**Hand-over after the visit to the club dealers**

They want a glow-engined radio-controlled model helicopter for club fliers who already own an engine and a radio. We expect to sell 1,000 a year.

**What it must take**
- Engine: 6.5 cc glow two-stroke, 0.8 kW at 13,000 rpm. Lug holes 42 x 17.5 mm, crank nose 6 mm with an M6 thread.
- Radio: four channels, 4.8 V. Four standard servos of 0.3 N m, body 40 x 20 mm, holes 48 x 10 mm.
- Fuel: at least 250 ml. Allow 0.3 kg for it; there is no other payload.

**What it must do**
- Climb and descend promptly while the rotor speed stays nearly steady.
- Be flyable by hand, without electronic stabilising.
- Hold its heading in a full climb.
- Balance within 15 mm of the rotor axis, from full tank to empty.
- Start with a hand-held electric starter, and idle with the rotor at rest.
- Survive a level drop of 100 mm without bending anything. A nose-high landing must not put the tail rotor in the grass.

**Size and mass**
- It travels in a car with its blades on, in a space 1.5 m long, 0.6 m wide and 0.55 m high. The rotor must not swing on the way.
- Not over 4 kg with fuel.

**Surroundings**
- Outdoors on grass, with steady engine vibration. Methanol fuel and castor oil get on everything.

**Who makes it**
- We are a small model-engineering shop. Our moulds are plain two-part tools, with loose pins at most and no slides. Assembly is by hand, one fitter to a machine, with a small press on the bench.

## Design

## What the car and the engine settle

The engine gives 0.8 kW / 1,361 rad/s = 0.59 N m. With fuel I expect 3.4 kg (3.1 dry), so the rotor lifts 33 N.

The 0.6 m width sets the blade count. Two blades lie along the boom. With three, two would stick out 545 x sin 60° = 472 mm each side.

The length sets the diameter. The tail rotor (210 mm) must clear the main disc, so each millimetre of radius counts twice. A 1,300 mm rotor would make the machine about 1,530 mm long. I take 1,090 mm. The tail shaft is 660 mm behind the mast, which leaves 10 mm between the blade tips in plan and 3 mm between their trailing corners. At the lowest height that the main blades reach, the gap is over 10 mm. Ideal hover power is then about 130 W, far below what the engine gives.

| Choice | Taken | Rejected, and why |
|---|---|---|
| Lift control | Blade pitch, linked to throttle | Rotor speed alone: lift waits for the rotor to speed up |
| Stability | Flybar with paddles, 532 mm | Swashplate straight to the blades: no damping for a pilot without electronics |
| Engine | Shaft upright, cylinder forward | Shaft level: a bevel pair would carry the full 0.59 N m |
| Tail drive | 2 mm wire in guides | 10 x 0.5 mm aluminium tube: over 496 mm, on hinged ends, it whirls at about 6,500 rpm and needs mid bearings too. Belt: at this 2.07 reduction a 10 mm front pulley needs 21 mm at the tail, wider than the 18.8 mm boom bore |
| Frame | Two flat plates, 20 mm apart | Moulded box: a large tool with side openings |

## From crankshaft to mast

A hovering engine gets no wind, so a 64 mm fan on the crankshaft blows down a duct onto the cylinder. A centrifugal clutch sits on the fan. Its shoes should meet the lining at about 4,200 rpm, so the rotor rests at idle.

The starter shaft rises from the clutch through the hollow pinion to a cone at the top. The starter therefore turns the engine directly.

A starter held right on the cone would put the hand among blades and flybar, and the rotor swings there if the engine catches above idle. So each machine comes with a 220 mm extension and a webbing tie. The extension is a turned steel shaft with a rubber-lined cup, 28 mm wide, for the cone below it and a cone of its own for the starter. It ends about 510 mm up, above the flybar's 480 mm. The tie runs from the boom to the rear blade, turned 45° to the left, where the cup passes between blade and flybar. It grips the blade 300 mm out, where 5 / 0.3 = 17 N holds the rotor. It comes off only when the stick is at idle and the engine idles.

One spur stage does the reduction: 11 to 86 teeth, 7.8 to 1. The mast turns at 1,660 rpm with 0.59 x 7.8 = 4.6 N m; I design for 5. The tooth force is 5 / 0.043 = 116 N over 8 mm of face. At module 1 that is about 116 / (8 x 0.4) = 36 MPa at the tooth's root, close to what moulded acetal endures over millions of turns. Its life with engine pulses and heat has still to be worked out and run on the bench; the 12.5 mm pinion leaves room for a wider gear. The gear's 2.5 mm cross pin sees 5 / 0.007 = 714 N per side, or 145 MPa.

## Holding the blades

A blade's mass acts as about 55 g at 340 mm: 0.055 x 0.34 x 174², or about 570 N. With straps and spindle I allow 700 N. A thrust bearing rated at 2,200 N at rest takes it. The spindle's M5 end carries 700 / 12.7 mm² = 55 MPa.

The two pulls meet in a pair of steel hub plates, so the teeter bolt is spared them and carries lift and drive torque. The hub teeters 8° each way. At that stop the blade axis at the tip is still 40 mm above the boom.

## Four servos, three motions at the head

A servo gives 0.3 / 0.012 = 25 N at its horn. The collective lever is 88 mm long and its fork 24 mm, so the slider gets 25 x 88 / 24 = 92 N over ±2.5 mm. The same lever works the throttle. Pitch runs from -0.7° at idle to 6.2° at full throttle.

Two servos tilt the swashplate. It feathers only the paddles, and the flybar then steers the blades through the mixing levers. The front ball stands 13° round toward its servo, which leaves under 1° of pitch in full roll.

## Turning the tail

Two bevel pairs, 16 to 23 teeth, give 6,290 rpm at the tail rotor and 9,040 rpm in the wire. Unguided, the wire would whirl at about 1,000 rpm with hinged ends. Four guides cut the longest free span to 137 mm, and the limit rises to about 12,800 rpm. The clamped coupling end raises it further.

The fourth servo pushes and pulls a sleeved wire to a bellcrank, which moves a rod through the hollow tail shaft.

The tail blades are 45 mm wide. At 30 mm they would pull about 6.5 N, or 6.5 x 0.66 = 4.3 N m, and a full climb can ask for 5. At full pitch the blade lifts as if set at 23.5°, of which the downwash takes 13.1° instead of 11.5°. Half as much chord again therefore gives 1.5 x 10.4 / 12 = 1.3 times the pull: 8.4 N, or 5.5 N m. Wide blades also twist back toward flat pitch, with about 18 N at the pitch rod; through the bellcrank that takes 18 x 26 / 46 = 10 of the servo's 25 N.

## Pieces and how they are made

At 1,000 a year, moulds pay only where the shape is hard to cut.

| Pieces | Material | Process and what it asks |
|---|---|---|
| Side frames | Aluminium 6061-T6 | Laser; gear-setting holes 3.1 mm |
| Bearing and engine blocks | 6061-T6 | Milled |
| Struts; skids | 7075-T6; 6061-T4 tube | Laser and brake; tube bender |
| Fan, clutch bell, swash rings | 6061-T6 | Turned and milled |
| Clutch, pinion, spindles | 42CrMo4 | Turned; pinion hobbed |
| Main gear, take-off bevel | Acetal | Moulded; straight pull |
| Steel bevels | 42CrMo4 | Metal injection, hardened, bore ground |
| Shrouds, tail case, tail grips | PA6-GF30 | Moulded with draft |
| Paddles | PA6 | Moulded round a loose pin |
| Mast | Hardened shaft steel | Ground stock, slotted |
| Head centre | 7075-T6 | Milled |
| Hub plates; blade straps | DC01; S355 | Laser |
| Main blades | Beech, balsa trailing strip | Routed, glued |
| Boom; wire guides | 6061-T6 tube; acetal | Sawn; turned |
| Bulkhead, radio tray | Plywood | Laser, tabs and glue |
| Tank | HDPE | Blow moulded |

Engine, silencer, radio gear, bearings, ball links and screws are bought.

## Balance, wiring and fuel

The tank lies across the machine, 90 mm ahead of the mast. Its 320 ml weigh about 0.27 kg, 94 mm ahead of the full machine's balance point, so emptying it moves the balance 0.27 x 94 / 3.1 = 8 mm. The 320 g battery sits about 290 mm ahead of the mast, against the tail.

Four stalled servos draw 4 x 0.6 = 2.4 A through 3 A plugs. Three servo leads run up between the tray sides; the fourth stays in the tray. One hose feeds the carburettor; another brings silencer pressure to the tank.

## Building on one upright frame

1. On the bench, press up the bell group and the cone group, each on its own, with the force passing through the bearings' inner rings and not their balls. Build the power unit, mast and tail boom.
2. Hold the left frame upright, fit all three to it, and close with the right frame.
3. Add landing gear, fin, tail rotor and head.
4. Slide on the tray with its tank; four bolts hold it. Then fit the battery, the remaining servos and the rods.

The battery comes out after two screws free its wall.

## Against the brief

The model that follows lacks the freewheel, the wider rear strut and the tail grips' thrust bearings called for below; they must be in before release. The starter extension and the tie are not in it either, and have still to be drawn.

| Target | Verdict |
|---|---|
| 1.5 x 0.6 x 0.55 m | Met: about 1.32 x 0.53 m; 0.40 m high, 0.48 m with the flybar fully tilted |
| Rotor held in transit | Met: a foam holder grips blade and boom, with a 5.4 mm slot on the 8 mm blade and a 17.5 mm bore on the 20 mm tube |
| 4 kg with fuel | 3.4 kg estimated; to be weighed |
| 250 ml fuel | Met: 320 ml |
| Balance within 15 mm | Estimated 4 mm behind the mast full, 12 mm empty; to be tested |
| Engine and radio fit | Met: the given hole patterns are used, 42 x 17.5 mm at the lugs and 48 x 10 mm at the servos, with a 6 mm fan bore and 40.6 x 20.6 mm servo openings |
| Prompt climb, flyable by hand | To be tested |
| Heading in a full climb | Not shown: about 8.4 N x 0.66 m = 5.5 N m, against an estimated 3.5 but up to 5; the pull is to be measured |
| Idle with rotor at rest | To be tested |
| Electric starter | To be tested with the extension and the tie: the cup must pass between blade and flybar, and the tie must hold the rotor if the engine catches above idle |
| 100 mm drop | Not shown: the rear strut must be wider, then tested, see below |
| Tail rotor out of the grass | Met for a touch on the guard: its foot hangs 68 mm below the sweep of the tail blades; a nose-high landing on it is to be tested |
| Fuel, oil, vibration | To be tested; paint and glued plywood are most exposed |

Weak spots, all still open:
- **Struts.** The drop puts about 73 N on each leg: 73 x 158 / 39 mm³ = 296 MPa in the full strip. Across the two screw holes it is about 400 of 500 MPa, and the rear strut carries more than half: 94 / 162 = 58% at rest, which could make up to 464 MPa in the drop. That is too near yield for an estimate, so this strut needs a wider strip.
- **Tail margin.** Full throttle goes with full climb, and the engine can then put the 5 N m I design for into the mast. The tail rotor must give over 5 / 0.66 = 7.6 N; its 8.4 N is an estimate with a tenth to spare, and 5% less rotor speed uses that up (8.4 x 0.95² = 7.6 N), so the pull has to be measured. If it falls short, the rear bevel pair must turn the tail faster. The wide blades cost climbing power. Each also drags its grip outward with about 200 N, some 45 N more than a 30 mm blade would; two small ball bearings share that, at best 100 N each along the shaft, which is over half their rating at rest of about 180 N. Each grip needs a thrust bearing as well, and has to be proved at full speed.
- **No freewheel.** If the engine stops in flight, it drags the rotor down until the clutch opens. The machine then falls with no lift to steer it clear of people: a safe descent without the engine is missed. A one-way clutch must go between main gear and mast. Still to be worked out are a clutch that takes 5 N m and the engine's pulses, its hardened seat on the slotted mast, and the bearings that keep the gear true to its pinion. Even then the tail rotor will slow with the engine, and landing without power has to be tested, as the stick takes the pitch no lower than -0.7° to keep the rotor turning.
- **Tight head.** With both sticks over, some flybar parts pass each other by only about 0.4 mm. The tolerances and play of arms, seesaw and links have to be added up before release, and the parts cut back wherever they could touch.

design.py (build123d, millimetres) builds the pieces and their assembly, and ends with product, the parts list, where each made piece names the folder of its shop programs. Its other words: bodies: what moves as one, the first standing still; joins: how the copies of a body hold; joints: a tree, each at 0 in the pose drawn; stops: copies that meet at the end of a range; loops: pins that close a linkage; couples: gears, screws, belts and cables; springs: their two ends; cables: drawn only; order: each copy with the way it comes from, and how far; show: about six seconds of the product at work; yearly: how many are made in a year; spec: the ratings, loads, sizes and flows of such a product; drives: what moves each axis; tools: tool points with their payload; balances: it walks, flies, swims or balances. Part 1 of 5:

FILE: design.py
"""Glow-engined model helicopter: collective-pitch rotor with a paddle flybar, wire-driven tail rotor, four servos.
The mast stands on the z axis, the nose points to +x, the tail rotor lies on the right side (-y)."""

from collections import defaultdict
from contextlib import contextmanager
from math import acos, atan2, cos, degrees, dist, hypot, pi, radians, sin, sqrt, tan

from build123d import *


# Metric screws, nuts and washers (ISO 4762, 4032, 7089), and their holes
M2, M2_5, M3, M4, M5, M6 = 2, 2.5, 3, 4, 5, 6
PITCH = {M2: 0.4, M2_5: 0.45, M3: 0.5, M4: 0.7, M5: 0.8, M6: 1.0}
CLEAR = {M2: 2.4, M2_5: 2.9, M3: 3.4}  # medium clearance, ISO 273
CLOSE = {M2: 2.2, M3: 3.2}  # fine clearance, ISO 273
FITTED = {M2: 2.1, M3: 3.1}  # where the screw locates the piece
CAP = {M2: (3.8, 2), M2_5: (4.5, 2.5), M3: (5.5, 3)}  # head across, high
NUT = {M2: (4, 1.6), M2_5: (5, 2), M3: (5.5, 2.4), M4: (7, 2), M5: (8, 4.7), M6: (10, 5.2)}  # across flats, high; M4 is a thin nut
NYLON_RING = {M3: (5.2, 4.4, 1.6), M5: (7.5, 6.4, 1.5)}  # on a lock nut: across at its foot and its top, high
WASHER = {M2: (2.2, 5, 0.3), M3: (3.2, 7, 0.5), M6: (6.4, 12, 1.6)}  # bore, outside, thick
TAPPED = {M2: 6, M3: 8.5}  # depth of a blind thread
TAPPING_D, TAPPING_PILOT = 2.2, 1.7

# Ball bearings (ISO 15), needle bearing HK0608 and thrust bearing F6-12M: bore, outside, width
BEARINGS = {"606": (6, 17, 6), "685": (5, 11, 5), "687": (7, 14, 5), "693": (3, 8, 4), "697": (7, 17, 5), "6804": (20, 32, 7), "F633": (3, 13, 5), "F682": (2, 5, 2.3), "F683": (3, 7, 3), "F684": (4, 9, 4)}
FLANGES = {"F633": (15, 1), "F682": (6.1, 0.6), "F683": (8.1, 0.8), "F684": (10.3, 1)}  # across, thick
NEEDLE = (6, 10, 8)
THRUST, THRUST_WASHER = (6, 12, 4.5), 1.4  # it bears 2,200 N at rest; a blade with its straps and spindle pulls 700
SHIMS = {2: 3, 3: 4.5, 4: 5.8, 6: 8.5, 7: 9.5}  # bore and outside; they touch only a bearing's inner ring
SHIM_T = 0.5

# Fits and edges
PRESS = 0.03  # a pressed shaft or needle bearing is so much larger than its hole
GRIP = 0.01  # a machined seat is so much smaller than its ball bearing
PIN_GRIP = 0.02  # the same for dowel pins, and for a seat in plastic
PLAY = 0.04  # a running shaft is so much smaller
PILOT_PLAY = 0.01  # a centring spigot is so much smaller
SLIP = 0.05  # a bore on stock rod is so much larger
SLACK = 0.1  # along shafts, and on flats
CUT_PLAY = 0.25  # in laser-cut slots
ROOM = 0.3  # round tank and servos
EDGE, LEAD_IN, CORNER = 0.4, 0.3, 2
SCREW_FLAT, SCREW_FLAT_L = 0.4, 4  # depth and length of the flat under an M3 set screw

# Side frames, in the side view (x, z, corner radius)
GAP, FRAME_T = 20, 2.5
SIDE = GAP / 2 + FRAME_T
FRAME_Z, FRAME_TOP, FRAME_REAR = 64, 278, -89
FRAME_V = 105  # its top on the bulkhead
FRAME_BACK = ((21, 253, 4), (14, FRAME_TOP, 3), (-62, FRAME_TOP, 30), (-137, 247, 2))
FRAME_WINDOW = (
    (-63, 81, 3), (62, 81, 6), (39, 125, 20),
    (39, 179, 3), (17, 182, 6), (17, 198, 6), (47, 204, 3),  # ear for the collective lever
    (47, 229, 3), (0, 234),
    (-40, 234, 4), (-45, 239, 3), (-62, 239, 3),  # notch for the bevel gear
    (-62, 207, 4), (-97, 192, 6), (-97, 146, 6), (-82, 125, 4), (-63, 125, 3),
)
RADIUS_ROD_AT, RAIL_HOLE_AT = (-108, 251), (-11, 74)

# Channels, posts and bearing blocks between the frames
CHANNEL_L, CHANNEL_H, CHANNEL_T = 24, 13, 3
CHANNEL_BOLT, CHANNEL_BOLT_H, CHANNEL_SCREW = 8, 9, 5.5
POST_W, POST_H, POST_BOLT = 10, 18, 14
POST_XS = (-98.5, 45)
BLOCK_L, BLOCK_H, BLOCK_BORE = 26, 14, 12
BLOCK_BOLT, BLOCK_BOLT_H = 8.5, 9.5

# Landing gear
STRUT_XS = (-72, 90)
STRUT_W, STRUT_T, STRUT_R = 26, 3, 15
STRUT_KNEE, STRUT_DROP = 52, 23
STRUT_SHORT = 6.5  # it ends so far short of the skid's axis
SKID_D, SKID_WALL = 12, 0.8
SKID_REAR, SKID_STRAIGHT = -142, 300
SKID_R, SKID_BEND, SKID_NOSE, SKID_CUT = 36, 30, 32, 16
CLAMP_W, CLAMP_T, CLAMP_R = 17, 1, 1.5
CLAMP_LEG, CLAMP_RUN = 17, 1.2
CLAMP_SCREW, CLAMP_PITCH = 13, 9
CLAMP_DRAW = 0.6  # the gap under the strut that the screws draw on
SKID_Z = SKID_D / 2 + CLAMP_T
STRUT_LEG = (FRAME_Z - SKID_Z - SKID_D / 2 * cos(radians(STRUT_DROP))) / sin(radians(STRUT_DROP))
SKID_Y = STRUT_KNEE + STRUT_LEG * cos(radians(STRUT_DROP)) - SKID_D / 2 * sin(radians(STRUT_DROP))

# Gears; the tooth counts give 7.8 to 1 at the mast and 3.8 tail turns a mast turn
MODULE, PRESSURE, SHIFT, BACKLASH = 1, 20, 0.35, 0.1
GEAR_TEETH, PINION_TEETH = 86, 11
BEVEL_SMALL, BEVEL_LARGE, BEVEL_FACE = 16, 23, 3.5
SMALL_BACK, LARGE_BACK = 12.5, 16  # their back faces, from the apex
LARGE_HUB_D, LARGE_HUB, LARGE_SCREW = 13, 9.4, 12.2
BEVEL_PIN = (2, 12)

# Main gear and its hub
GEAR_Z, GEAR_W, GEAR_WEB = 210, 8, 2.5
GEAR_DISH, GEAR_DISH_D, GEAR_SLOPE = 3, 42, 3
GEAR_RIBS, GEAR_RIB_T = 8, 1.5
GEAR_HUB_D, GEAR_PILOT, GEAR_FLANGE_D, GEAR_FLANGE_T = 14, 11, 28, 3.5
GEAR_SCREWS, GEAR_SCREW_R = 4, 10.5
GEAR_PIN_Z, PIN_D = 228, 2.5

ENGINE_X, ENGINE_Z = -MODULE * (GEAR_TEETH + PINION_TEETH) / 2, 106
CASE_D, LUG_T, LUG_Y, LUG_Z = 32, 6, 21, 8.75
EXHAUST_X, EXHAUST_Y, EXHAUST_SCREW = 36, 17, 8.5
SILENCER_Y, SILENCER_BOSS = 46, 61.5
CARB_X, CARB_Z = 17, 27
THROTTLE_ARM, THROTTLE_OPEN, THROTTLE_SHUT = 7.5, -41, 41
CARB_WAY = 6.4  # the barrel idles 75 degrees from open, and shuts at 80
MOUNT_L, MOUNT_W, MOUNT_H = 30, 13, 32
MOUNT_RELIEF = (9, 4.5)  # clears the crankcase
MOUNT_SCREW_X, MOUNT_SCREW_Z, MOUNT_RECESS = 23, 9, (6, 4)

# Fan, clutch, bell and pinion; the shoes meet the lining at 4,200 rpm and carry 3 N m at 13,000
FAN_Z, FAN_D, FAN_H, FAN_PLATE = 154, 64, 18, 2
FAN_BLADES, FAN_BLADE_T, FAN_ROOT_R = 8, 2, 7.5
FAN_HUB_D, FAN_NUT, FAN_RECESS = 28, 11, 16  # the recess takes a 10 mm socket spanner
FAN_BORE = 6  # reamed H7 for the crankshaft's ground nose
CLUTCH_Z, CLUTCH_D, CLUTCH_H, CLUTCH_SPIGOT = 184, 40, 7, 3
CLUTCH_SCREW_Y, CLUTCH_SEAT, CLUTCH_RECESS = 11, 3.5, 6.5
SLIT_X, SLIT_W, SLIT_END, SLIT_HOLE = 9, 2, 13, 6
BELL_Z, BELL_D, BELL_BORE, BELL_WEB, BELL_BOSS_D = 184.5, 46, 42.5, 2.5, 15
BELL_BEARING_Z, LINING_H, CLUTCH_GAP = 195, 10, 0.2
PINION_Z, PINION_W, PINION_BORE = 206, 12.5, 5.2
PINION_FOOT_D, PINION_FOOT = 9, 5.5
RING_LAND = {5: 7, 7: 10}  # a shoulder of this diameter touches only the inner ring on such a shaft

# Starter shaft and cone
STARTER_D, STARTER_TOP, STARTER_FLAT, FLAT_L = 5, 296, 2, 6
STARTER_BLOCK_ZS = (244, 275)
CONE_D, CONE_H, CONE_TIP = 27, 33, 10
CONE_NECK, CONE_RIM, CONE_SCREW = 13, (15, 18), 8

# Fan shroud
SHROUD_Z, SHROUD_H, SHROUD_T, SHROUD_DRAFT = 148, 27, 2, 1.5
SHROUD_R, SHROUD_NOSE_R, SHROUD_EDGE_R = 46, 20, 4
SHROUD_LIP, SHROUD_EAR, SHROUD_INLET, SHROUD_HOLE = 2, 16, 50, 24
DUCT_D, DUCT_L = 36, 29
DUCT_SADDLE, DUCT_NOTCH = 35, (53, 18)  # they clear the cylinder and its head

# Mast, with the collective wire in its slot
MAST_D, MAST_FOOT, MAST_TOP, MAST_BOLT_Z = 7, 209.5, 364, 347
MAST_BLOCK_ZS = (240, FRAME_TOP)
AZIMUTH = 2
SLOT_W, SLOT_DEPTH, SLOT_TOP = 1.6, 1.7, 339
WIRE_D, WIRE_R, WIRE_FOOT = 1.5, 2.5, 195.3
WIRE_CRANK, CRANK_ANGLE, WIRE_HOOK = 6, 35, 2.4
WIRE_FLAT, WIRE_FLAT_L = 0.5, 2.5  # under its set screw
WIRE_Y = MAST_D / 2 - SLOT_DEPTH + SLOT_W / 2

# Collective lever
LEVER_X, LEVER_Y, LEVER_Z = 24, 16.5, 190
LEVER_L, LEVER_T, LEVER_RS, LEVER_THROTTLE = 88, 3, (9, 4), 49
LEVER_LEAN, LEVER_SWING = 11, 6
SHAFT_D, SHAFT_FLAT, SHAFT_PILOT = 5, 2, 2.5
LEVER_SCREW_R = 5.5  # two screws clamp the lever to the flange of its shaft
FORK_W, FORK_H, FORK_BACK, FORK_TIP = 19.6, 9, 7, 3
FORK_SLOT, FORK_THROAT, FORK_R = 5, 9.5, 4.3
SWIVEL_L, SWIVEL_W, SWIVEL_H = 10, 14, 5
SWIVEL_PIN, SWIVEL_PIN_L = 2.5, 6
STUD_L, STUD_HEAD_D, STUD_HEAD, STUD_BORE, STUD_SCREW = 12, 8, 7.5, 5.8, 4.5
SWIVEL_FACE = SWIVEL_H / 2 + FLANGES["F683"][1]

# Swashplate, its ball, spring and driver
SWASH_Z, SWASH_TILT = 289, 10  # both servos at full throw tilt it 15.5 degrees; it has room for 16.5
ELEVATOR_AT = -13  # its ball stands so far round toward its servo that roll leaves under 1 degree of pitch, not straight ahead
PIVOT_D, PIVOT_TOP, PIVOT_NECK = 13, 4.6, 9.6
PIVOT_COLLAR_D, PIVOT_COLLAR_H, PIVOT_SCREW = 13, 5, 8.2
OUTER_D, OUTER_LIP_D, OUTER_LIP = 48, 29, 1
INNER_D, INNER_ZS, INNER_BALL_Z = 35, (5.5, 12), 9
INNER_LAND, INNER_THROAT, INNER_MOUTH = 23, (10.3, 4), 12.8
SPRING_D, SPRING_WIRE, SPRING_COILS, SPRING_FREE, SPRING_SEAT = 15, 1.2, 7, 42, 9
DRIVER_Z, DRIVER_H, DRIVER_R, DRIVER_SPIGOT = 317, 7, 8.5, 2
DRIVER_X, DRIVER_ARM = -20, 6

# Slider and mixing levers
SLIDER_Z, SLIDER_L, SLIDER_W, SLIDER_H, SLIDER_TRAVEL = 333, 25, 16, 8, 2.5
HOOK_Z, WIRE_WAY = 1.5, (2.1, 5.4)
MIXER_PIVOT, MIXER_PITCH, MIXER_L, MIXER_T, MIXER_RS = 9, 10, 22, 3, (4.8, 3.2)
BUSH_D, BUSH_FOOT, BUSH_FOOT_D = 5, 5.9, 7
BUSH_L = BUSH_FOOT + MIXER_T + SLACK
LINK_Y = SLIDER_W / 2 + BUSH_FOOT + MIXER_T  # the faces that carry the head's link balls

# Rotor head
SPINDLE_Z, TEETER_Z, FLYBAR_Z = 357, 372, 397
TEETER = 8  # the hub teeters freely, and further than full cyclic flaps it
FLYBAR_TILT, FEATHER = 15, 25  # the paddles feather 14 degrees for one servo's full throw, and up to 25 for both
BLADE_PITCH, BLADE_SWING = 2.5, 10.5
CENTRE_L, CENTRE_W, CENTRE_Z, EAR_W = 22, 17, 353, 11
TEETER_W = CENTRE_W + 2 * FLANGES["F633"][1]  # over the teeter bearings
NECK_D, NECK_Z = 14, 341
NECK_W, PLATE_NOTCH = 12, (7, -5.5, 4)  # flats for the mast's bolt, and a notch that leaves it in reach
PLATE_T, PLATE_END, PLATE_TOP, PLATE_BELLY = 1.5, 46, (26, 12), (16, -14, 10)
PLATE_SLOT = (18, 3.6)  # for the pitch arm
STOP_Z, STOP_D, STOP_THREAD, STOP_EDGE = 350, 4.5, 6, 0.1
STOP_X = ((NECK_D + STOP_D) / 2 + (TEETER_Z - STOP_Z) * sin(radians(TEETER))) / cos(radians(TEETER))
HOUSING_X, HOUSING_H, HOUSING_NOSE, HOUSING_CONE = 34, 22, 57, (19, 14)
HOUSING_SCREW_X, HOUSING_SCREW_Z, HOUSING_THREAD = 42.5, 7.5, 5.3
THRUST_X = HOUSING_X + BEARINGS["606"][2] + SHIM_T
SPINDLE_START, SPINDLE_END, SPINDLE_D, SPINDLE_FLAT = 25, 81, 12, 2
SPINDLE_FILLET = 0.8
JOURNAL_END = HOUSING_NOSE + 2 * SLACK
SPINDLE_HEAD = JOURNAL_END + SPINDLE_FILLET
SPINDLE_BOLTS, BLADE_BOLTS = (63, 74), (102, 118.5, 135)
ARM_T, ARM_W, ARM_R, ARM_HUB = 2, 8, 3, 6.5
ARM_X = HOUSING_X - SHIM_T - ARM_T
STRAP_T, STRAP_W, STRAP_FROM, STRAP_TO = 1.5, 12, 59, 141

# Seesaw, flybar and paddles
SEESAW_L, SEESAW_W, SEESAW_H = 15, 24, 11  # its width is over the bearings' flanges
SEESAW_ARM, SEESAW_BACK, SEESAW_THREAD, SEESAW_LAND = 7, (10, 7.4), 4.5, 2.3
SEESAW_RELIEF = 1  # a chamfer under each ball, which the link's shank passes at full tilt
SEESAW_DROP = (SEESAW_H / 2 + CENTRE_W / 2 * sin(radians(FLYBAR_TILT))) / cos(radians(FLYBAR_TILT)) + PLAY / 2
FLYBAR_D = M4
FLYBAR_ARM, FLYBAR_ARM_W, FLYBAR_ARM_H, FLYBAR_ARM_BACK = 18, 6, 9, 5
FLYBAR_ARM_LAND = 3  # inboard of its ball; it passes the head centre at full feather and tilt
BALL_LAND, INSIDE_R = 3.5, 2.1  # metal round a link ball's screw; a corner that a 4 mm cutter leaves
PADDLE_Y, PADDLE_SPAN, PADDLE_CHORD, PADDLE_NOSE = 194, 72, 53, 24
PADDLE_T, PADDLE_EDGE, PADDLE_CROWNS = 3.8, 1, ((17, 25), (-6, 100))
PADDLE_THREAD, PADDLE_BOSS_D, PADDLE_TAPER = 20, 7.4, 5

# Blades: root, end of the doublers, tip; chord, nose ahead of the axis, root chord; thickness, flat root, doubler
MAIN_BLADE = dict(root=90, cuff=142, tip=545, chord=56, nose=16, root_chord=32, thick=8, flat=6, doubler=1)
TAIL_BLADE = dict(root=22, cuff=50, tip=105, chord=45, nose=12, root_chord=14, thick=4, flat=3, doubler=0.5)
AEROFOIL = ((0, 0.16), (0.02, 0.4), (0.07, 0.65), (0.15, 0.87), (0.3, 1), (0.5, 0.92), (0.75, 0.58), (1, 0.12))  # flat-bottomed; shares of chord and thickness
SPAR_W = 21  # a main blade is beech so far back and balsa behind, and balances at 30 % of its chord
ROOT_T = MAIN_BLADE["flat"] + 2 * MAIN_BLADE["doubler"]

# Boom, and the wire drive inside it
BOOM_Z, BOOM_D, BOOM_WALL, TAIL_X = 231, 20, 0.6, -660
BOOM_BOLT_XS, BOOM_BOLT_Z = (-123, -95), 11.6
BOOM_BORE = BOOM_D - 2 * BOOM_WALL
BOOM_SLIT, ACCESS_D = (1.5, 16), 4
PLUG_L, PLUG_FLANGE, PLUG_BORE = 66, 2, 9.6  # it fills the boom past the frames' bolts
PLUG_SPAN, PLUG_ROOM = 37, 12.5  # over its bearings, and round the coupling behind them
PLUG_SCREW_XS = (-123, -75)  # screws through the left frame set the boom's place and the bevel gears' mesh
COUPLING_D, COUPLING_L, COUPLING_DEPTH, COUPLING_SCREW, COUPLING_FUNNEL = 11, 13, 10.5, 7.5, 7
DRIVE_D, DRIVE_GRIP, DRIVE_FLAT, DRIVE_POINT = 2, 10, (0.7, 8), 0.3
GUIDE_L, GUIDE_FUNNEL, GUIDE_SCREW, GUIDE_RING_AT = 12, 10, 4, 9
FRONT_GUIDE_X = -245  # the other three lie under the fin's screws; the wire whirls only above 13,000 rpm and runs at 9,000
GUIDE_RING, GUIDE_GROOVE = (16, 1.5), (16.4, 2)  # O-ring 16 x 1.5, squeezed by a fifth
TAIL_SHAFT_D, SHAFT_START, INPUT_START = 5, 6.5, 9

# Tail gearbox, from the apex of its gears
CASE_NECK, CASE_FRONT, CASE_NOSE = 18, 36, 34
CASE_FLANGE, CASE_WALL, CASE_PLAY = 3, 2, 0.2
CHAMBER_D, CHAMBER_W, HUB_ROOM, PINION_ROOM, CASE_DRAFT = 26, 9.5, 16, 18.2, 0.4
CASE_SCREWS = ((13, 14.5), (13, -14.5), (10.8, -29), (-10.8, -29))
CASE_OUTLINE = ((17, 18.5, 3), (-12, 14, 6), (-23, 32, 4), (-32, 31, 4), (-36, 4, 3), (-36, -5, 3), (-16, -7, 4), (-15, -33, 3), (15, -33, 3), (17, -14, 6))
BOOM_FRONT, BOOM_REAR = ENGINE_X - LARGE_BACK - PLUG_FLANGE, TAIL_X + CASE_NECK
CLIP_X = BOOM_REAR + 6

# Tail rotor and its pitch control
TAIL_Y, TAIL_PITCH, TAIL_SWING = 50, 7.5, 12.5
TAIL_ANGLE = 90 - 3.5 * 360 / BEVEL_LARGE  # the blades stand over a gap of their gear
TAIL_HUB_DS, TAIL_HUB_STEP, TAIL_HUB_END = (12, 14), 43, 56
TAIL_HUB_FLAT, TAIL_HUB_SCREW = 6.5, 39.5
GRIP_X, GRIP_SEAT, GRIP_FORK, GRIP_BOLT, GRIP_END = 7, 8.5, 19.5, 29, 35
GRIP_W, GRIP_H, GRIP_R, GRIP_DRAFT = 13, 12, 3.5, 0.8
GRIP_ARM, GRIP_ARM_T, GRIP_ARM_RS, GRIP_BORES = 13, 4, (4, 3), (6, 8.5)
YOKE_Z, YOKE_T, YOKE_END, YOKE_THREAD = 19, 5, 3, 5
YOKE_BACK = ((2.5, 16, 2), (-4, 1, 8))
TAIL_LINK_L, TAIL_LINK_T, TAIL_LINK_HOLE, COLLAR_L = 17.3, 1.5, 3.5, 5
LINK_BUSH_L = TAIL_LINK_T + 2 * SLACK
PITCH_ROD_D, PITCH_ROD_END, PITCH_ROD_HOOK, PITCH_ROD_R, PITCH_ROD_TRAVEL = 2, 78, 14, 3, 2.8
CRANK_AT, CRANK_LONG, CRANK_RS, CRANK_SWING = (-26, 26), 46, (5, 3.5), 6.25
CRANK_SLOT = (3, PITCH_ROD_D + SLIP)

# Fin and stabiliser (x, distance from the boom, corner radius), brace, tail guard and control sleeve
FIN_T, FIN_TOP, FIN_SIDE = 0.8, (-486, -382), (-502, -356)
FIN_SCREWS, FIN_SIDE_SCREW = (-476, -432), -379
STABILISER = ((FIN_TOP[1], 0), (-419, 17, 40), (-441, 98, 6), (-490, 98, 6), (-482, 8, 10), (FIN_TOP[0], 0))
FIN = ((FIN_SIDE[0], 0), (-509, -19, 20), (-531, -42, 40), (-557, -119, 12), (-360, -6, 6), (FIN_SIDE[1], 0))
BRACE_D, BRACE_WALL, BRACE_FLAT, BRACE_HOLE = 6, 0.6, 16, 5.5
BRACE_ENDS = ((-85, 87), (-448, 214))
BRACKET_T, BRACKET_TAB, BRACKET_REACH, BRACKET_WEB = 1, 12, 4.5, (12.5, 23)  # it ties the brace to the boom behind the fin
GUARD_D, GUARD_XS, GUARD_TOP, GUARD_R = M2, (-19, -31), 7, 6
GUARD_STEM, GUARD_SLANT, GUARD_RUN, GUARD_HOOK, GUARD_TIP = 18, 17.5, 152, (-112, 27), 6
STAY_SLANT, STAY_LAP = 12, 18
SLEEVE_D, SLEEVE_BORE, SLEEVE_Y, SLEEVE_Z = 5.5, 3, -15.4, 235
SLEEVE_ENDS, SLEEVE_CLIP_T = (-28, -622), 0.6
BAND_X, BAND_W = -321, 22
TIE_X, TIE_W = -610, 2.5

# Blade holder, across the boom (to the left, up, corner radius)
HOLDER_X, HOLDER_T, HOLDER_OFF, HOLDER_BORE = -510, 20, 40, 17.5
HOLDER = ((6, -4), (9, -17, 4), (26, -15, 7), (31, 4, 10), (24, 17, 10), (34, 50, 40), (29, 141, 8), (-62, 138, 8), (-56, 42, 15), (-39, 21, 10), (-43, -10, 10), (-27, -19, 7), (-10, -17, 4), (-6, -4))
HOLDER_SLOT_AT, HOLDER_SLOT = (-12.5, 0.8), (61, 5.4)  # from the blade's axis; it pinches the blade by a third
SPARE_SLOT_AT, SPARE_SLOT, SPARE_SLOT_TURN = (-22, 96), (46, 6), 8

# Bulkhead: v runs up from the tank's axis and w forward from its rear face
BULKHEAD_X, BULKHEAD_Z, LEAN = 88, 146, 14
BULKHEAD_W, BULKHEAD_TOP, BULKHEAD_FOOT, BULKHEAD_RS = 132, 133, -84, (36, 20)
PLY, SKIN = 3, 2
CHANNEL_VS, TAB_VS, TAB_L = (-53, 91), (-58, 57), 14
SHELF_V, SHELF_L, SHELF_TAB = 77, 40, 24
ROD_WAY, COLLECTIVE_WAY = (12, 7), (-22, -52)
NECK_WAY = (57, 16, 6)  # for the tank's neck and pipes

# Tank
TANK_D, TANK_NEAR, TANK_FAR = 74, -48, 36
TANK_WALL, TANK_CORNER, TANK_CROWN = 1, 8, 2
TANK_NECK, NECK_OUT = 28, 44
STRIP, STRIP_SQUEEZE, STRIP_ARC = 3, 1, 140  # sponge strips on the edges of frames and tray sides grip it
TANK_SEAT = TANK_D / 2 + STRIP - STRIP_SQUEEZE
PIPE_D, PIPE_BORE, PIPE_L, PIPE_IN, PIPE_AT = 3, 2, 30, 20, (5, -4.5)
VENT_MOVES = (37, (45, 9), 36.5)  # the vent rises to the top of the tank
BUNG_L, BUNG_CORE, BUNG_SQUEEZE = 8, 23, 0.4
CLUNK_D, CLUNK_L, CLUNK_NIPPLE, CLUNK_Y = 9, 10, (3.6, 6), -26

# Radio tray: s runs forward from the bulkhead and h up from its underside
TRAY_V, TRAY_RISE = -73, 5.5
TRAY_L, TRAY_W, TRAY_H = 222, 62, 52
NOSE_R, NOSE_STEP, LIP_L = 36, 4, 25
BROW_R, BROW_TURN, BROW_L = 48, 42, 36
TRAY_HOOK, TRAY_THROAT = ((184, 68, 40), (189, TRAY_H, 1.5)), (42, TRAY_H, 9)
TRAY_SHOULDER, LEAD_HOLE_AT, LEAD_HOLE = (134, 214, 24), (117, 204), 14  # in the side view
FLOOR_TABS, BRIDGE_S, BRIDGE_W = (90, 140), 62, 20
WALL_S, WALL_T, WALL_SCREW = 147, 9, 15
WALL_HOLE_AT, WALL_HOLE = (18, 22), 10  # for the battery's lead
RIB_S, RIB_H, RIB_Y, RIB_CUT, RIB_SCREWS = (8, 73), 38, 3, 9, (15, 66)

# Radio gear: standard servos, 40 x 20 with holes at 48 x 10
SERVO_L, SERVO_W, SERVO_LUG, SERVO_HOLES, SERVO_OUTPUT = 40, 20, 3.5, (24, 5), 10
HORN_R, HORN_T, HORN_FACE = 12, 2.5, 14.5
SERVO_SWING = 25  # tail pitch from -5 to 20 degrees
COLLECTIVE_SWING, THROTTLE_CUT = 42, 50  # the stick runs from full throttle at 6.2 degrees of pitch to idle at -0.7; beyond that the trim stops the engine
CYCLIC_SWINGS = ((-28, 22), (-28, 32))  # each tilts the swashplate 10 degrees either way
CYCLIC_Y, CYCLIC_VS, RUDDER_W = 43.5, (72, 82), 24
SWITCH_SCREW, SWITCH_SLOT = 13, (5, 10)
COLLECTIVE_AT = (40, 23)
RECEIVER, RECEIVER_AT, SOCKETS, SOCKET_PITCH = (45, 30, 16), (114, -12), 5, 5
# Four C cells in the nose balance the tail; they are wedged between foam pads
BATTERY, BATTERY_AT, BATTERY_PAD, PAD = (52, 51.6, 52), 183, 176, (14, 28, 3)
COUPLER, COUPLER_AT = (14, 4.6, 10), (108, 18)  # the switch lead's socket for the battery
CHARGE_AT = (84, 22)  # its charging socket opens under the floor

# Ball links and push rods, M2
BALL_D, BALL_NECK, BALL_SHORT, BALL_LONG = 5.5, 3, 3.5, 7
EYE_D, EYE_T, SOCKET_LONG, SOCKET_SHORT = 8, 2.2, 17, 11.5
ROD_D, ROD_THREAD = M2, 12
HOSE_D, CONTROL_WIRE_D = 5, 1.5
LEAD_D = 4
STOPPER_HOLE = 2.5  # the height of the wire in its stopper

X, Y, Z = Vector(1, 0, 0), Vector(0, 1, 0), Vector(0, 0, 1)
ACROSS = Plane(origin=(0, 0, 0), x_dir=X, z_dir=-Y)  # side views: x forward, y up, z toward the right side
ALONG_X = Plane.YZ
LOW, HIGH = (Align.CENTER, Align.CENTER, Align.MIN), (Align.CENTER, Align.CENTER, Align.MAX)
SIDES, CORNERS = (-1, 1), ((1, 1), (-1, 1), (-1, -1), (1, -1))


def ahead(point, length, angle):
    return point[0] + length * cos(radians(angle)), point[1] + length * sin(radians(angle))


def lean(v, w=0):
    """A place on the bulkhead, in the side view."""
    return ahead(ahead((BULKHEAD_X, BULKHEAD_Z), v, 90 + LEAN), w, LEAN)


def tray(s, h):
    """A place in the tray, in the side view."""
    return ahead(ahead(lean(TRAY_V, PLY), s, TRAY_RISE), h, 90 + TRAY_RISE)


def side(point, y=0):
    return Vector(point[0], y, point[1])


def on(point, up=Z, x=None):
    """A place at a point, with its z axis along up."""
    up = Vector(up).normalized()
    return Location(Plane(origin=point, z_dir=up) if x is None else Plane(origin=point, x_dir=(x - up * x.dot(up)).normalized(), z_dir=up))


def spot(place, *point):
    return (place * Pos(*point)).position


def way(place, direction):
    return spot(place, *direction) - place.position


def outline(*corners):
    """A face through corners (x, y), or (x, y, radius) where one is rounded; see also broken()."""
    points, runs = [Vector(c[0], c[1]) for c in corners], []
    for k, (corner, p) in enumerate(zip(corners, points)):
        if len(corner) == 2:
            runs.append([p])
            continue
        a, b = (points[k - 1] - p).normalized(), (points[(k + 1) % len(points)] - p).normalized()
        half, r = acos(a.dot(b)) / 2, corner[2]
        runs.append([p + a * (r / tan(half)), p + (a + b).normalized() * (r / sin(half) - r), p + b * (r / tan(half))] if r else [p + a * corner[3], p + b * corner[3]])
    edges = []
    for run, following in zip(runs, runs[1:] + runs[:1]):
        edges += [Edge.make_three_point_arc(*run)] if len(run) == 3 else [Edge.make_line(*run)] if len(run) == 2 else []
        edges += [Edge.make_line(run[-1], following[0])] if (run[-1] - following[0]).length > 1e-6 else []
    return upward(Face(Wire(edges)))


def broken(x, y, size=EDGE):
    """A corner with a chamfer."""
    return x, y, 0, size


def half_turned(corners):
    return [(-c[0], -c[1], *c[2:]) for c in corners]


def flatted(d, flat):
    """The laser-cut hole for a shaft with a flat toward +x."""
    r, flat = (d + SLACK) / 2, flat + SLACK / 2
    half = sqrt(r * r - flat * flat)
    return upward(Face(Wire([Edge.make_three_point_arc((flat, half), (-r, 0), (flat, -half)), Edge.make_line((flat, -half), (flat, half))])))


def upward(face):
    return face if face.normal_at().Z > 0 else -face


def hull(r0, r1, length):
    """A face round two circles, one at the origin and one length further along x."""
    angle = degrees(acos((r0 - r1) / length))
    a, b, c, d = ahead((0, 0), r0, angle), ahead((0, 0), r0, -angle), ahead((length, 0), r1, -angle), ahead((length, 0), r1, angle)
    return upward(Face(Wire([Edge.make_three_point_arc(a, (-r0, 0), b), Edge.make_line(b, c), Edge.make_three_point_arc(c, (length + r1, 0), d), Edge.make_line(d, a)])))


def slab(face, start, end, plane=Plane.XY, mode=Mode.ADD):
    """Extrudes a sketch between two levels of a plane."""
    extrude(plane.offset(start) * face, end - start, dir=plane.z_dir, mode=mode)


def turned(*profile, plane=Plane.XY, mode=Mode.ADD):
    """Revolves a profile of (diameter, level) about the plane's normal, with corners as for outline()."""
    revolve(plane * (Plane.XZ * outline(*[(p[0] / 2, *p[1:]) for p in profile])), Axis(plane.origin, plane.z_dir), mode=mode)


def round_bar(d, start, direction, length, mode=Mode.ADD):
    add(Solid.make_cylinder(d / 2, length, Plane(origin=start, z_dir=direction)), mode=mode)


def hole(d, start, direction, depth):
    round_bar(d, start, direction, depth, Mode.SUBTRACT)


def seat_bore(d, start, direction, length):
    """A bearing seat right through, with a lead-in at both ends."""
    mouth = d + 2 * LEAD_IN
    turned((0, 0), (mouth, 0), (d, LEAD_IN), (d, length - LEAD_IN), (mouth, length), (0, length), plane=Plane(origin=start, z_dir=direction), mode=Mode.SUBTRACT)


def screw_flat(d, level):
    """For a set screw, on the +x side of a shaft that stands on the z axis."""
    brick((d / 2 - SCREW_FLAT, d), (-d, d), (level - SCREW_FLAT_L / 2, level + SCREW_FLAT_L / 2), Mode.SUBTRACT)


def blind_thread(d, start, direction, depth=None):
    """A tapped hole; its core hole goes three pitches deeper."""
    depth = depth or TAPPED[d]
    hole(d, start, direction, depth)
    hole(d - PITCH[d], start, direction, depth + 3 * PITCH[d])


def brick(xs, ys, zs, mode=Mode.ADD):
    add(Solid.make_box(xs[1] - xs[0], ys[1] - ys[0], zs[1] - zs[0], Plane(origin=(xs[0], ys[0], zs[0]))), mode=mode)


def bent(start, heading, moves):
    """The centre line of a bent wire in the XY plane; moves are lengths, or (angle, radius) to the left."""
    edges, point = [], start
    for move in moves:
        if isinstance(move, tuple):
            angle, r = move
            left = 90 if angle > 0 else -90
            centre = ahead(point, r, heading + left)
            middle, end = (ahead(centre, r, heading - left + angle * share) for share in (0.5, 1))
            edges.append(Edge.make_three_point_arc(point, middle, end))
            heading += angle
        else:
            end = ahead(point, move, heading)
            edges.append(Edge.make_line(point, end))
        point = end
    return Wire(edges)


def wire_form(d, heading, moves, bore=0):
    with BuildPart() as part:
        path = bent((0, 0), heading, moves)
        with BuildSketch(Plane(origin=path @ 0, z_dir=path % 0)):
            Circle(d / 2)
            if bore:
                Circle(bore / 2, mode=Mode.SUBTRACT)
        sweep(path=path)
    return part.part


def tube(d, bore, length, edge=0):
    with BuildPart() as part:
        turned((bore, 0), *[broken(d, z, edge) if edge else (d, z) for z in (0, length)], (bore, length))
    return part.part


def tooth_angle(teeth, shift, r, backlash=BACKLASH):
    """Half the angle that an involute tooth takes at radius r, in degrees."""
    pressure, base = radians(PRESSURE), MODULE * teeth / 2 * cos(radians(PRESSURE))
    there = acos(min(base / r, 1))
    return 90 / teeth + degrees((2 * shift * tan(pressure) - backlash / MODULE) / teeth + tan(pressure) - pressure - tan(there) + there)


def spur(teeth, shift):
    """The outline of a spur gear, with a tooth on the x axis."""
    root, tip = MODULE * (teeth / 2 + shift - 1.25), MODULE * (teeth / 2 + shift + 1)
    foot = max(root, MODULE * teeth / 2 * cos(radians(PRESSURE)))
    radii, edges = (foot, (foot + tip) / 2, tip), []
    for k in range(teeth):
        place = lambda r, sign, step=0: ahead((0, 0), r, (k + step) * 360 / teeth + sign * tooth_angle(teeth, shift, r))
        edges += [Edge.make_line(place(root, s), place(foot, s)) for s in (-1, 1) if foot > root]
        edges += [Edge.make_three_point_arc(*(place(r, -1) for r in radii)), Edge.make_three_point_arc(place(tip, -1), place(tip, 0), place(tip, 1)), Edge.make_three_point_arc(*(place(r, 1) for r in radii[::-1]))]
        edges += [Edge.make_three_point_arc(place(root, 1), place(root, 0, 0.5), place(root, -1, 1))]
    return upward(Face(Wire(edges)))


def bevel_cone(teeth, mate):
    """Diameter and level, from the apex, of a bevel gear's heel and toe at tip and root."""
    cone, toe = atan2(teeth, mate), 1 - BEVEL_FACE / (MODULE * hypot(teeth, mate) / 2)
    tip, root = ((MODULE * (teeth + 2 * h * cos(cone)), MODULE * (mate / 2 - h * sin(cone))) for h in (1, -1.25))
    return root, tip, tuple(v * toe for v in tip), tuple(v * toe for v in root)


def bevel_gaps(teeth, mate):
    """The gaps of a straight bevel gear with its apex at the origin, the first over the x axis."""
    cone, reach = atan2(teeth, mate), MODULE * hypot(teeth, mate) / 2
    virtual = teeth / cos(cone)
    pitch_r, along = MODULE * virtual / 2, Vector(sin(cone), 0, cos(cone))
    flank = [ahead((-pitch_r, 0), r, 180 / virtual - tooth_angle(virtual, 0, r)) for r in (pitch_r - 0.5 * MODULE, pitch_r + 0.3 * MODULE, pitch_r + 1.2 * MODULE)]
    flank.insert(0, (-1.25 * MODULE, flank[0][1] - 0.16 * MODULE))
    other = [(u, -v) for u, v in flank[::-1]]
    sections = []
    for share in (0.6, 1.1):
        plane = Plane(origin=along * reach * share, x_dir=(cos(cone), 0, -sin(cone)), z_dir=along)
        a, b = ([plane.from_local_coords((u * share, v * share)) for u, v in points] for points in (flank, other))
        sections.append(Wire([Edge.make_line(*a[:2]), Edge.make_three_point_arc(*a[1:]), Edge.make_line(a[-1], b[0]), Edge.make_three_point_arc(*b[:3]), Edge.make_line(*b[2:]), Edge.make_line(b[-1], a[0])]))
    gap = Solid.make_loft(sections, ruled=True)
    return [gap.rotate(Axis.Z, k * 360 / teeth) for k in range(teeth)]


# Sizes and places that follow from the others
MAST_BORE = MAST_D + SLIP
SMALL_BORE = BEARINGS["697"][0] - PRESS
TAIL_SHAFT_BORE = PITCH_ROD_D + 2 * SLACK
GEAR_RIM = MODULE * (GEAR_TEETH - 2 * SHIFT - 2.5) - 2 * GEAR_WEB  # the inside of the toothed rim
GEAR_HUB_Z = GEAR_Z + GEAR_DISH + GEAR_WEB
GEAR_HOLES = [ahead((0, 0), GEAR_SCREW_R, (k + 0.5) * 360 / GEAR_SCREWS) for k in range(GEAR_SCREWS)]
STARTER_FOOT = CLUTCH_Z - CLUTCH_SPIGOT
STARTER_STEPS = [z - STARTER_FOOT for z in (STARTER_FOOT, BELL_BEARING_Z, BELL_BEARING_Z + BEARINGS["685"][2], STARTER_TOP)]
FLYBAR_END, FLYBAR_THREAD = PADDLE_Y + PADDLE_THREAD, PADDLE_THREAD + NUT[M4][1] + 2
PADDLE_TAP, PADDLE_CORE = PADDLE_THREAD + 1, PADDLE_THREAD + 3
GRIP_BORE, GRIP_BEARINGS_END = BEARINGS["693"][1] - PIN_GRIP, GRIP_SEAT + 2 * BEARINGS["693"][2]
TANK_AT = lean(0, PLY / 2)
STRUT_BOLTS = [(x + s * CHANNEL_BOLT, FRAME_Z + CHANNEL_BOLT_H) for x in STRUT_XS for s in SIDES]
BULKHEAD_BOLTS = [lean(v + s * CHANNEL_BOLT, -CHANNEL_BOLT_H) for v in CHANNEL_VS for s in SIDES]
BLOCK_BOLTS = [(x + s * BLOCK_BOLT, z) for x, (low, high) in ((0, MAST_BLOCK_ZS), (ENGINE_X, STARTER_BLOCK_ZS)) for z in (low + BLOCK_BOLT_H, high - BLOCK_BOLT_H) for s in SIDES]
BOOM_BOLTS = [(x, BOOM_Z + s * BOOM_BOLT_Z) for x in BOOM_BOLT_XS for s in SIDES]
POST_BOLTS = [(x, SHROUD_Z - POST_BOLT) for x in POST_XS]
MOUNT_FACE = ENGINE_X - LUG_T / 2
MOUNT_SCREWS = [(MOUNT_FACE - MOUNT_SCREW_X, ENGINE_Z + s * MOUNT_SCREW_Z) for s in SIDES]
FIN_HOLES = [*[(x, Z) for x in FIN_SCREWS], (FIN_SIDE_SCREW, -Y)]
GUIDES = [*FIN_HOLES, (FRONT_GUIDE_X, -Z)]
PLUG_SCREWS = [(x, BOOM_Z) for x in PLUG_SCREW_XS]
LEVER_SCREWS = [(s * LEVER_SCREW_R, 0) for s in SIDES]
FLYBAR_SCREW = SEESAW_W / 2 + SHIM_T + FLYBAR_ARM_W / 2
WIRE_SCREW = LEVER_Z + SWIVEL_FACE + STUD_SCREW - WIRE_FOOT
SWASH_BALLS = (Vector(ahead((0, 0), 1, ELEVATOR_AT)), Y, -Y)  # elevator, aileron and radius rod
SERVO_SCREWS = [(a * SERVO_HOLES[0], b * SERVO_HOLES[1]) for a, b in CORNERS]
SOCKET_YS = [(k - (SOCKETS - 1) / 2) * SOCKET_PITCH for k in range(SOCKETS)]
INSIDE = TRAY_W / 2 - PLY
BROW = (TRAY_L, NOSE_R + NOSE_STEP + BROW_R * tan(radians(BROW_TURN / 2)))
APEX = ahead(BROW, BROW_R * tan(radians(BROW_TURN / 2)) + BROW_L, 90 + BROW_TURN)
LIP_END = ahead(APEX, LIP_L, 180 + BROW_TURN)
RUDDER_WIRE = (-SERVO_OUTPUT - HORN_R, SHELF_V + PLY + SERVO_LUG / 2 + HORN_FACE + STOPPER_HOLE)
BRACE_L = round(dist(*BRACE_ENDS), 1) + 2 * BRACE_HOLE
BRACE_SECTION = (pi * (BRACE_D - BRACE_WALL) / 2 + BRACE_WALL, 2 * BRACE_WALL)
CLAMP_LOOP = SKID_D / 2 - PIN_GRIP
CLAMP_SPAN = CLAMP_LOOP + CLAMP_T + CLAMP_R
CLAMP_TURN = degrees(acos((CLAMP_T + CLAMP_R + STRUT_T + CLAMP_DRAW - CLAMP_LOOP) / hypot(CLAMP_SPAN, CLAMP_RUN)) - atan2(CLAMP_RUN, CLAMP_SPAN))
CLAMP_REACH = CLAMP_SPAN * sin(radians(CLAMP_TURN)) + CLAMP_RUN * cos(radians(CLAMP_TURN))
DRIVE_ENDS = (TAIL_X + CASE_FRONT + COUPLING_L - DRIVE_GRIP, ENGINE_X - LARGE_BACK - PLUG_SPAN - COUPLING_L + DRIVE_GRIP)
ACCESS = ((TAIL_X + CASE_FRONT + COUPLING_SCREW, -Z), (ENGINE_X - LARGE_BACK - PLUG_SPAN - COUPLING_SCREW, Z))

# Bent wires and tubes: lengths, and bends (angle, radius)
SKID_MOVES = (SKID_STRAIGHT, (SKID_BEND, SKID_R), SKID_NOSE)
CRANK_RUN = (WIRE_Y - 2 * WIRE_R * (1 - cos(radians(CRANK_ANGLE)))) / sin(radians(CRANK_ANGLE))
WIRE_RISE = SLIDER_Z + HOOK_Z - WIRE_R - WIRE_FOOT - WIRE_CRANK - 2 * WIRE_R * sin(radians(CRANK_ANGLE)) - CRANK_RUN * cos(radians(CRANK_ANGLE))
WIRE_MOVES = (WIRE_CRANK, (-CRANK_ANGLE, WIRE_R), CRANK_RUN, (CRANK_ANGLE, WIRE_R), WIRE_RISE, (-90, WIRE_R), WIRE_HOOK)
PITCH_ROD_MOVES = (PITCH_ROD_END + CRANK_AT[1] - PITCH_ROD_R, (90, PITCH_ROD_R), PITCH_ROD_HOOK - PITCH_ROD_R)
GUARD_MOVES = (GUARD_STEM, (-GUARD_SLANT, GUARD_R), GUARD_RUN, GUARD_HOOK, GUARD_TIP)
STAY_RUN = ((GUARD_XS[0] - GUARD_XS[1]) * cos(radians(GUARD_SLANT)) - GUARD_D) / sin(radians(GUARD_SLANT - STAY_SLANT))
STAY_MOVES = (GUARD_STEM, (-STAY_SLANT, GUARD_R), STAY_RUN, (STAY_SLANT - GUARD_SLANT, GUARD_R), STAY_LAP)


# ---------------------------------------------------------------- Frame and landing gear


def make_side_frame():
    front = BULKHEAD_X + (BULKHEAD_Z - FRAME_Z) * tan(radians(LEAN))
    with BuildPart() as part:
        with BuildSketch():
            add(outline((FRAME_REAR, FRAME_Z, CORNER), (front, FRAME_Z, CORNER), (*lean(FRAME_V), CORNER), *FRAME_BACK))
            add(outline(*FRAME_WINDOW), mode=Mode.SUBTRACT)
            with Locations(TANK_AT):
                Circle(TANK_SEAT, mode=Mode.SUBTRACT)
            with Locations(*STRUT_BOLTS, *BULKHEAD_BOLTS, *BOOM_BOLTS, *POST_BOLTS, *MOUNT_SCREWS, BRACE_ENDS[0], RAIL_HOLE_AT):
                Circle(CLEAR[M3] / 2, mode=Mode.SUBTRACT)
        extrude(amount=FRAME_T)
        hole(SHAFT_D, (LEVER_X, LEVER_Z), Z, FRAME_T)
        hole(FITTED[M2], RADIUS_ROD_AT, Z, FRAME_T)
        for at in BLOCK_BOLTS + PLUG_SCREWS:  # these set the meshes of the gears
            hole(FITTED[M3], at, Z, FRAME_T)
    return part.part


def make_channel():
    with BuildPart() as part:
        Box(CHANNEL_L, GAP, CHANNEL_H, align=LOW)
        with Locations((0, 0, CHANNEL_T)):
            Box(CHANNEL_L, GAP - 2 * CHANNEL_T, CHANNEL_H, align=LOW, mode=Mode.SUBTRACT)
        for s in SIDES:
            hole(CLEAR[M3], (s * CHANNEL_BOLT, -GAP / 2, CHANNEL_BOLT_H), Y, GAP)
            hole(M3, (s * CHANNEL_SCREW, 0, 0), Z, CHANNEL_T)
    return part.part


def make_shroud_post():
    with BuildPart() as part:
        Box(POST_W, GAP, POST_H, align=HIGH)
        hole(CLEAR[M3], (0, -GAP / 2, -POST_BOLT), Y, GAP)
        blind_thread(M3, (0, 0, 0), -Z)
    return part.part


def make_bearing_block():
    seat, depth = BEARINGS["697"][1] - GRIP, BEARINGS["697"][2]
    with BuildPart() as part:
        Box(BLOCK_L, GAP, BLOCK_H, align=LOW)
        turned((0, 0), (seat + 2 * LEAD_IN, 0), (seat, LEAD_IN), (seat, depth), (0, depth), mode=Mode.SUBTRACT)
        hole(BLOCK_BORE, (0, 0, 0), Z, BLOCK_H)
        for s in SIDES:
            hole(FITTED[M3], (s * BLOCK_BOLT, -GAP / 2, BLOCK_BOLT_H), Y, GAP)
    return part.part


def make_engine_block():
    """Its face at x = 0 takes the engine's lug, its face at y = 0 lies on the frame. Its screws are tightened last, from outside, once the starter shaft has lined the engine up."""
    with BuildPart() as part:
        slab(outline((0, MOUNT_RELIEF[1]), (0, MOUNT_W), (-MOUNT_L, MOUNT_W, CORNER), (-MOUNT_L, 0), (-MOUNT_RELIEF[0], 0)), -MOUNT_H / 2, MOUNT_H / 2)
        for s in SIDES:
            blind_thread(M3, (0, LUG_Y - SIDE, s * LUG_Z), -X)
            hole(CLEAR[M3], (-MOUNT_SCREW_X, 0, s * MOUNT_SCREW_Z), Y, MOUNT_W)
            hole(MOUNT_RECESS[0], (-MOUNT_SCREW_X, MOUNT_W, s * MOUNT_SCREW_Z), -Y, MOUNT_RECESS[1])
    return part.part

def make_strut():
    """Its top lies at z = 0."""
    end = ahead((STRUT_KNEE, 0), STRUT_LEG - STRUT_SHORT, -STRUT_DROP)
    screw = ahead((STRUT_KNEE, 0), STRUT_LEG - CLAMP_SCREW, -STRUT_DROP)
    inner_knee = STRUT_KNEE - STRUT_T * tan(radians(STRUT_DROP / 2))
    half = [(STRUT_KNEE, 0, STRUT_R + STRUT_T), end, ahead(end, STRUT_T, -90 - STRUT_DROP), (inner_knee, -STRUT_T, STRUT_R)]
    with BuildPart() as part:
        slab(outline(*half, *[(-c[0], *c[1:]) for c in half[::-1]]), -STRUT_W / 2, STRUT_W / 2, ALONG_X)
        for a in SIDES:
            hole(CLEAR[M3], (a * CHANNEL_SCREW, 0, 0), -Z, STRUT_T)
            for b in SIDES:
                hole(CLEAR[M2_5], (a * CLAMP_PITCH / 2, b * screw[0], screw[1]), (0, -b * sin(radians(STRUT_DROP)), -cos(radians(STRUT_DROP))), STRUT_T)
    return part.part


def make_skid():
    """It rises toward +y at its nose, which is cut off level."""
    with BuildPart() as part:
        add(wire_form(SKID_D, 0, SKID_MOVES, SKID_D - 2 * SKID_WALL))
        split(bisect_by=Plane.XZ.offset(-SKID_CUT), keep=Keep.TOP)
    return part.part


def make_skid_clamp():
    """A strap round the skid, which lies along z; its legs run to -x, one on each face of the strut."""
    faces = [bent((-CLAMP_LEG, CLAMP_LOOP + t), 0, (CLAMP_LEG, (-180 - CLAMP_TURN, CLAMP_LOOP + t), CLAMP_RUN, (CLAMP_TURN, CLAMP_R + CLAMP_T - t), CLAMP_LEG - CLAMP_REACH)) for t in (0, CLAMP_T)]
    ends = [Edge.make_line(faces[0] @ t, faces[1] @ t) for t in (0, 1)]
    with BuildPart() as part:
        slab(upward(Face(Wire([*faces[0].edges(), *faces[1].edges(), *ends]))), -CLAMP_W / 2, CLAMP_W / 2)
        for s in SIDES:
            hole(CLEAR[M2_5], (-CLAMP_SCREW, SKID_D, s * CLAMP_PITCH / 2), -Y, SKID_D)
    return part.part


# ---------------------------------------------------------------- Cooling, clutch and main stage


def shroud_flange():
    with BuildSketch() as sketch:
        add(hull(SHROUD_R + SHROUD_LIP, SHROUD_NOSE_R + SHROUD_LIP, -ENGINE_X))
        with Locations((sum(POST_XS) / 2 - ENGINE_X, 0)):
            RectangleRounded(POST_XS[1] - POST_XS[0] + POST_W, SHROUD_EAR, SHROUD_EDGE_R)
        with Locations(*[(x - ENGINE_X, 0) for x in POST_XS]):
            Circle(CLEAR[M3] / 2, mode=Mode.SUBTRACT)
    return sketch.sketch


def shroud_dome(inset):
    """The fan's casing with its draft, or the room inside it."""
    narrower = lambda z: inset + z * tan(radians(SHROUD_DRAFT))
    with BuildPart() as part:
        loft([Pos(0, 0, z) * hull(SHROUD_R - narrower(z), SHROUD_NOSE_R - narrower(z), -ENGINE_X) for z in (0, SHROUD_H - inset)], ruled=True)
        fillet(part.edges().group_by(Axis.Z)[-1], SHROUD_EDGE_R - inset)
    return part.part


def make_upper_shroud():
    dome, room = shroud_dome(0), shroud_dome(SHROUD_T)
    with BuildPart() as part:
        slab(shroud_flange(), 0, SHROUD_T)
        add(dome)
        add(room, mode=Mode.SUBTRACT)
        hole(SHROUD_INLET, (0, 0, 0), Z, SHROUD_H)
    return part.part


def shroud_duct(d, top):
    with BuildPart() as part:
        turned((0, top), (d, top), (d - 2 * DUCT_L * tan(radians(SHROUD_DRAFT)), -DUCT_L), (0, -DUCT_L), plane=Plane(origin=(-ENGINE_X, 0, 0)))
    return part.part


def make_lower_shroud():
    """A floor under the fan, and a duct down to the cylinder."""
    duct, room, (notch, high) = shroud_duct(DUCT_D, 0), shroud_duct(DUCT_D - 2 * SHROUD_T, SHROUD_T), DUCT_NOTCH
    with BuildPart() as part:
        slab(shroud_flange(), 0, SHROUD_T)
        add(duct)
        add(room, mode=Mode.SUBTRACT)
        hole(SHROUD_HOLE, (0, 0, 0), Z, SHROUD_T)
        hole(DUCT_SADDLE, (0, 0, ENGINE_Z - SHROUD_Z), X, notch)
        slab(outline((notch - 1, -DUCT_L), (notch + DUCT_D, -DUCT_L), (notch + DUCT_D, -high), (notch + 1, -high)), -DUCT_D, DUCT_D, ACROSS, Mode.SUBTRACT)
    return part.part


def fan_gap():
    """The room between the blade on the x axis and the next one."""
    pitch = 360 / FAN_BLADES
    apex = ahead((0, 0), FAN_BLADE_T / 2 / sin(radians(pitch / 2)), pitch / 2)
    return outline((*apex, FAN_ROOT_R), ahead(apex, FAN_D, 0), ahead(apex, FAN_D, pitch))


def make_fan():
    """The crankshaft's nut clamps it; its recess centres the clutch."""
    top = CLUTCH_Z - FAN_Z
    with BuildPart() as part:
        turned((FAN_BORE, 0), (FAN_D, 0), (FAN_D, FAN_H), (FAN_HUB_D, FAN_H), (FAN_HUB_D, top), broken(FAN_RECESS, top), (FAN_RECESS, FAN_NUT), (FAN_BORE, FAN_NUT))
        for k in range(FAN_BLADES):
            slab(fan_gap(), FAN_PLATE, FAN_H, Plane(Rot(0, 0, k * 360 / FAN_BLADES)), Mode.SUBTRACT)
        for s in SIDES:
            blind_thread(M3, (0, s * CLUTCH_SCREW_Y, top), -Z)
    return part.part


def make_clutch():
    """Two slits leave two shoes, each on a thin hinge, which fly out against the bell's lining."""
    boss, spigot, land = BELL_BEARING_Z - CLUTCH_Z, FAN_RECESS - PILOT_PLAY, RING_LAND[STARTER_D]
    with BuildPart() as part:
        turned((STARTER_D, -CLUTCH_SPIGOT), broken(spigot, -CLUTCH_SPIGOT), (spigot, 0), (CLUTCH_D, 0), broken(CLUTCH_D, CLUTCH_H), (land, CLUTCH_H), (land, boss), (STARTER_D, boss))
        for s in SIDES:
            brick((s * SLIT_X - SLIT_W / 2, s * SLIT_X + SLIT_W / 2), sorted((-s * SLIT_END, s * CLUTCH_D)), (0, CLUTCH_H), Mode.SUBTRACT)
            hole(SLIT_HOLE, (s * SLIT_X, -s * SLIT_END, 0), Z, CLUTCH_H)
            hole(CLEAR[M3], (0, s * CLUTCH_SCREW_Y, 0), Z, CLUTCH_H)
            hole(CLUTCH_RECESS, (0, s * CLUTCH_SCREW_Y, CLUTCH_SEAT), Z, CLUTCH_H)
    return part.part


def make_starter_shaft():
    """From the clutch's underside up; pressed into the clutch, a slip fit above the bell's bearing."""
    (_, seat, journal, top), screw = STARTER_STEPS, STARTER_BLOCK_ZS[1] + CONE_SCREW - STARTER_FOOT
    tight, free = STARTER_D + PRESS, STARTER_D - PRESS
    with BuildPart() as part:
        turned((0, 0), broken(tight, 0), (tight, seat), (STARTER_D, seat), (STARTER_D, journal), (free, journal), broken(free, top), (0, top))
        brick((-STARTER_D, STARTER_D), (STARTER_FLAT, STARTER_D), (screw - FLAT_L / 2, screw + FLAT_L / 2), Mode.SUBTRACT)
    return part.part


def make_clutch_bell():
    seat, width = BEARINGS["685"][1] - GRIP, BEARINGS["685"][2]
    shoulder, web, top = BELL_BEARING_Z + width - BELL_Z, LINING_H + BELL_WEB, PINION_Z - BELL_Z
    with BuildPart() as part:
        turned(broken(BELL_BORE, 0, LEAD_IN), (BELL_D, 0), broken(BELL_D, web, 1), (BELL_BOSS_D, web), (BELL_BOSS_D, top), broken(PINION_FOOT_D, top, LEAD_IN),
               (PINION_FOOT_D, shoulder), (seat, shoulder), broken(seat, LINING_H, LEAD_IN), (BELL_BORE, LINING_H))
    return part.part


def make_clutch_lining():
    return tube(BELL_BORE - SLACK, CLUTCH_D + 2 * CLUTCH_GAP, LINING_H)


def pinion_blank():
    sleeve, _, width = BEARINGS["697"]
    top, foot, tip = STARTER_BLOCK_ZS[0] + width - PINION_Z, PINION_FOOT_D + PRESS, MODULE * (PINION_TEETH + 2 + 2 * SHIFT)
    with BuildPart() as part:
        turned((PINION_BORE, -PINION_FOOT), broken(foot, -PINION_FOOT), (foot, 0), (tip, 0), (tip, PINION_W), (sleeve, PINION_W), broken(sleeve, top, LEAD_IN), (PINION_BORE, top))
    return part.part


def make_pinion():
    """Its knurled foot is pressed into the bell; its sleeve carries the tail's bevel gear and runs in a bearing block."""
    blank = pinion_blank()
    with BuildPart() as part:
        add(blank)
        slab(Face(Wire.make_circle(MODULE * PINION_TEETH), [spur(PINION_TEETH, SHIFT).outer_wire()]), 0, PINION_W, mode=Mode.SUBTRACT)
    return part.part


def make_starter_cone():
    """Its shank runs in the top bearing; the starter's extension is pressed on its cone, never the starter itself."""
    (shank, _, depth), (low, high) = BEARINGS["697"], CONE_RIM
    land = RING_LAND[shank]
    with BuildPart() as part:
        turned((STARTER_D, -depth), broken(shank, -depth, LEAD_IN), (shank, 0), (land, 0), (land, (CONE_NECK - land) / 2), (CONE_NECK, CONE_NECK - land),
               (CONE_NECK, low - 1), (CONE_D, low), (CONE_D, high), (CONE_TIP, CONE_H), (STARTER_D, CONE_H))
        hole(M3, (0, 0, CONE_SCREW), Y, CONE_NECK)
    return part.part
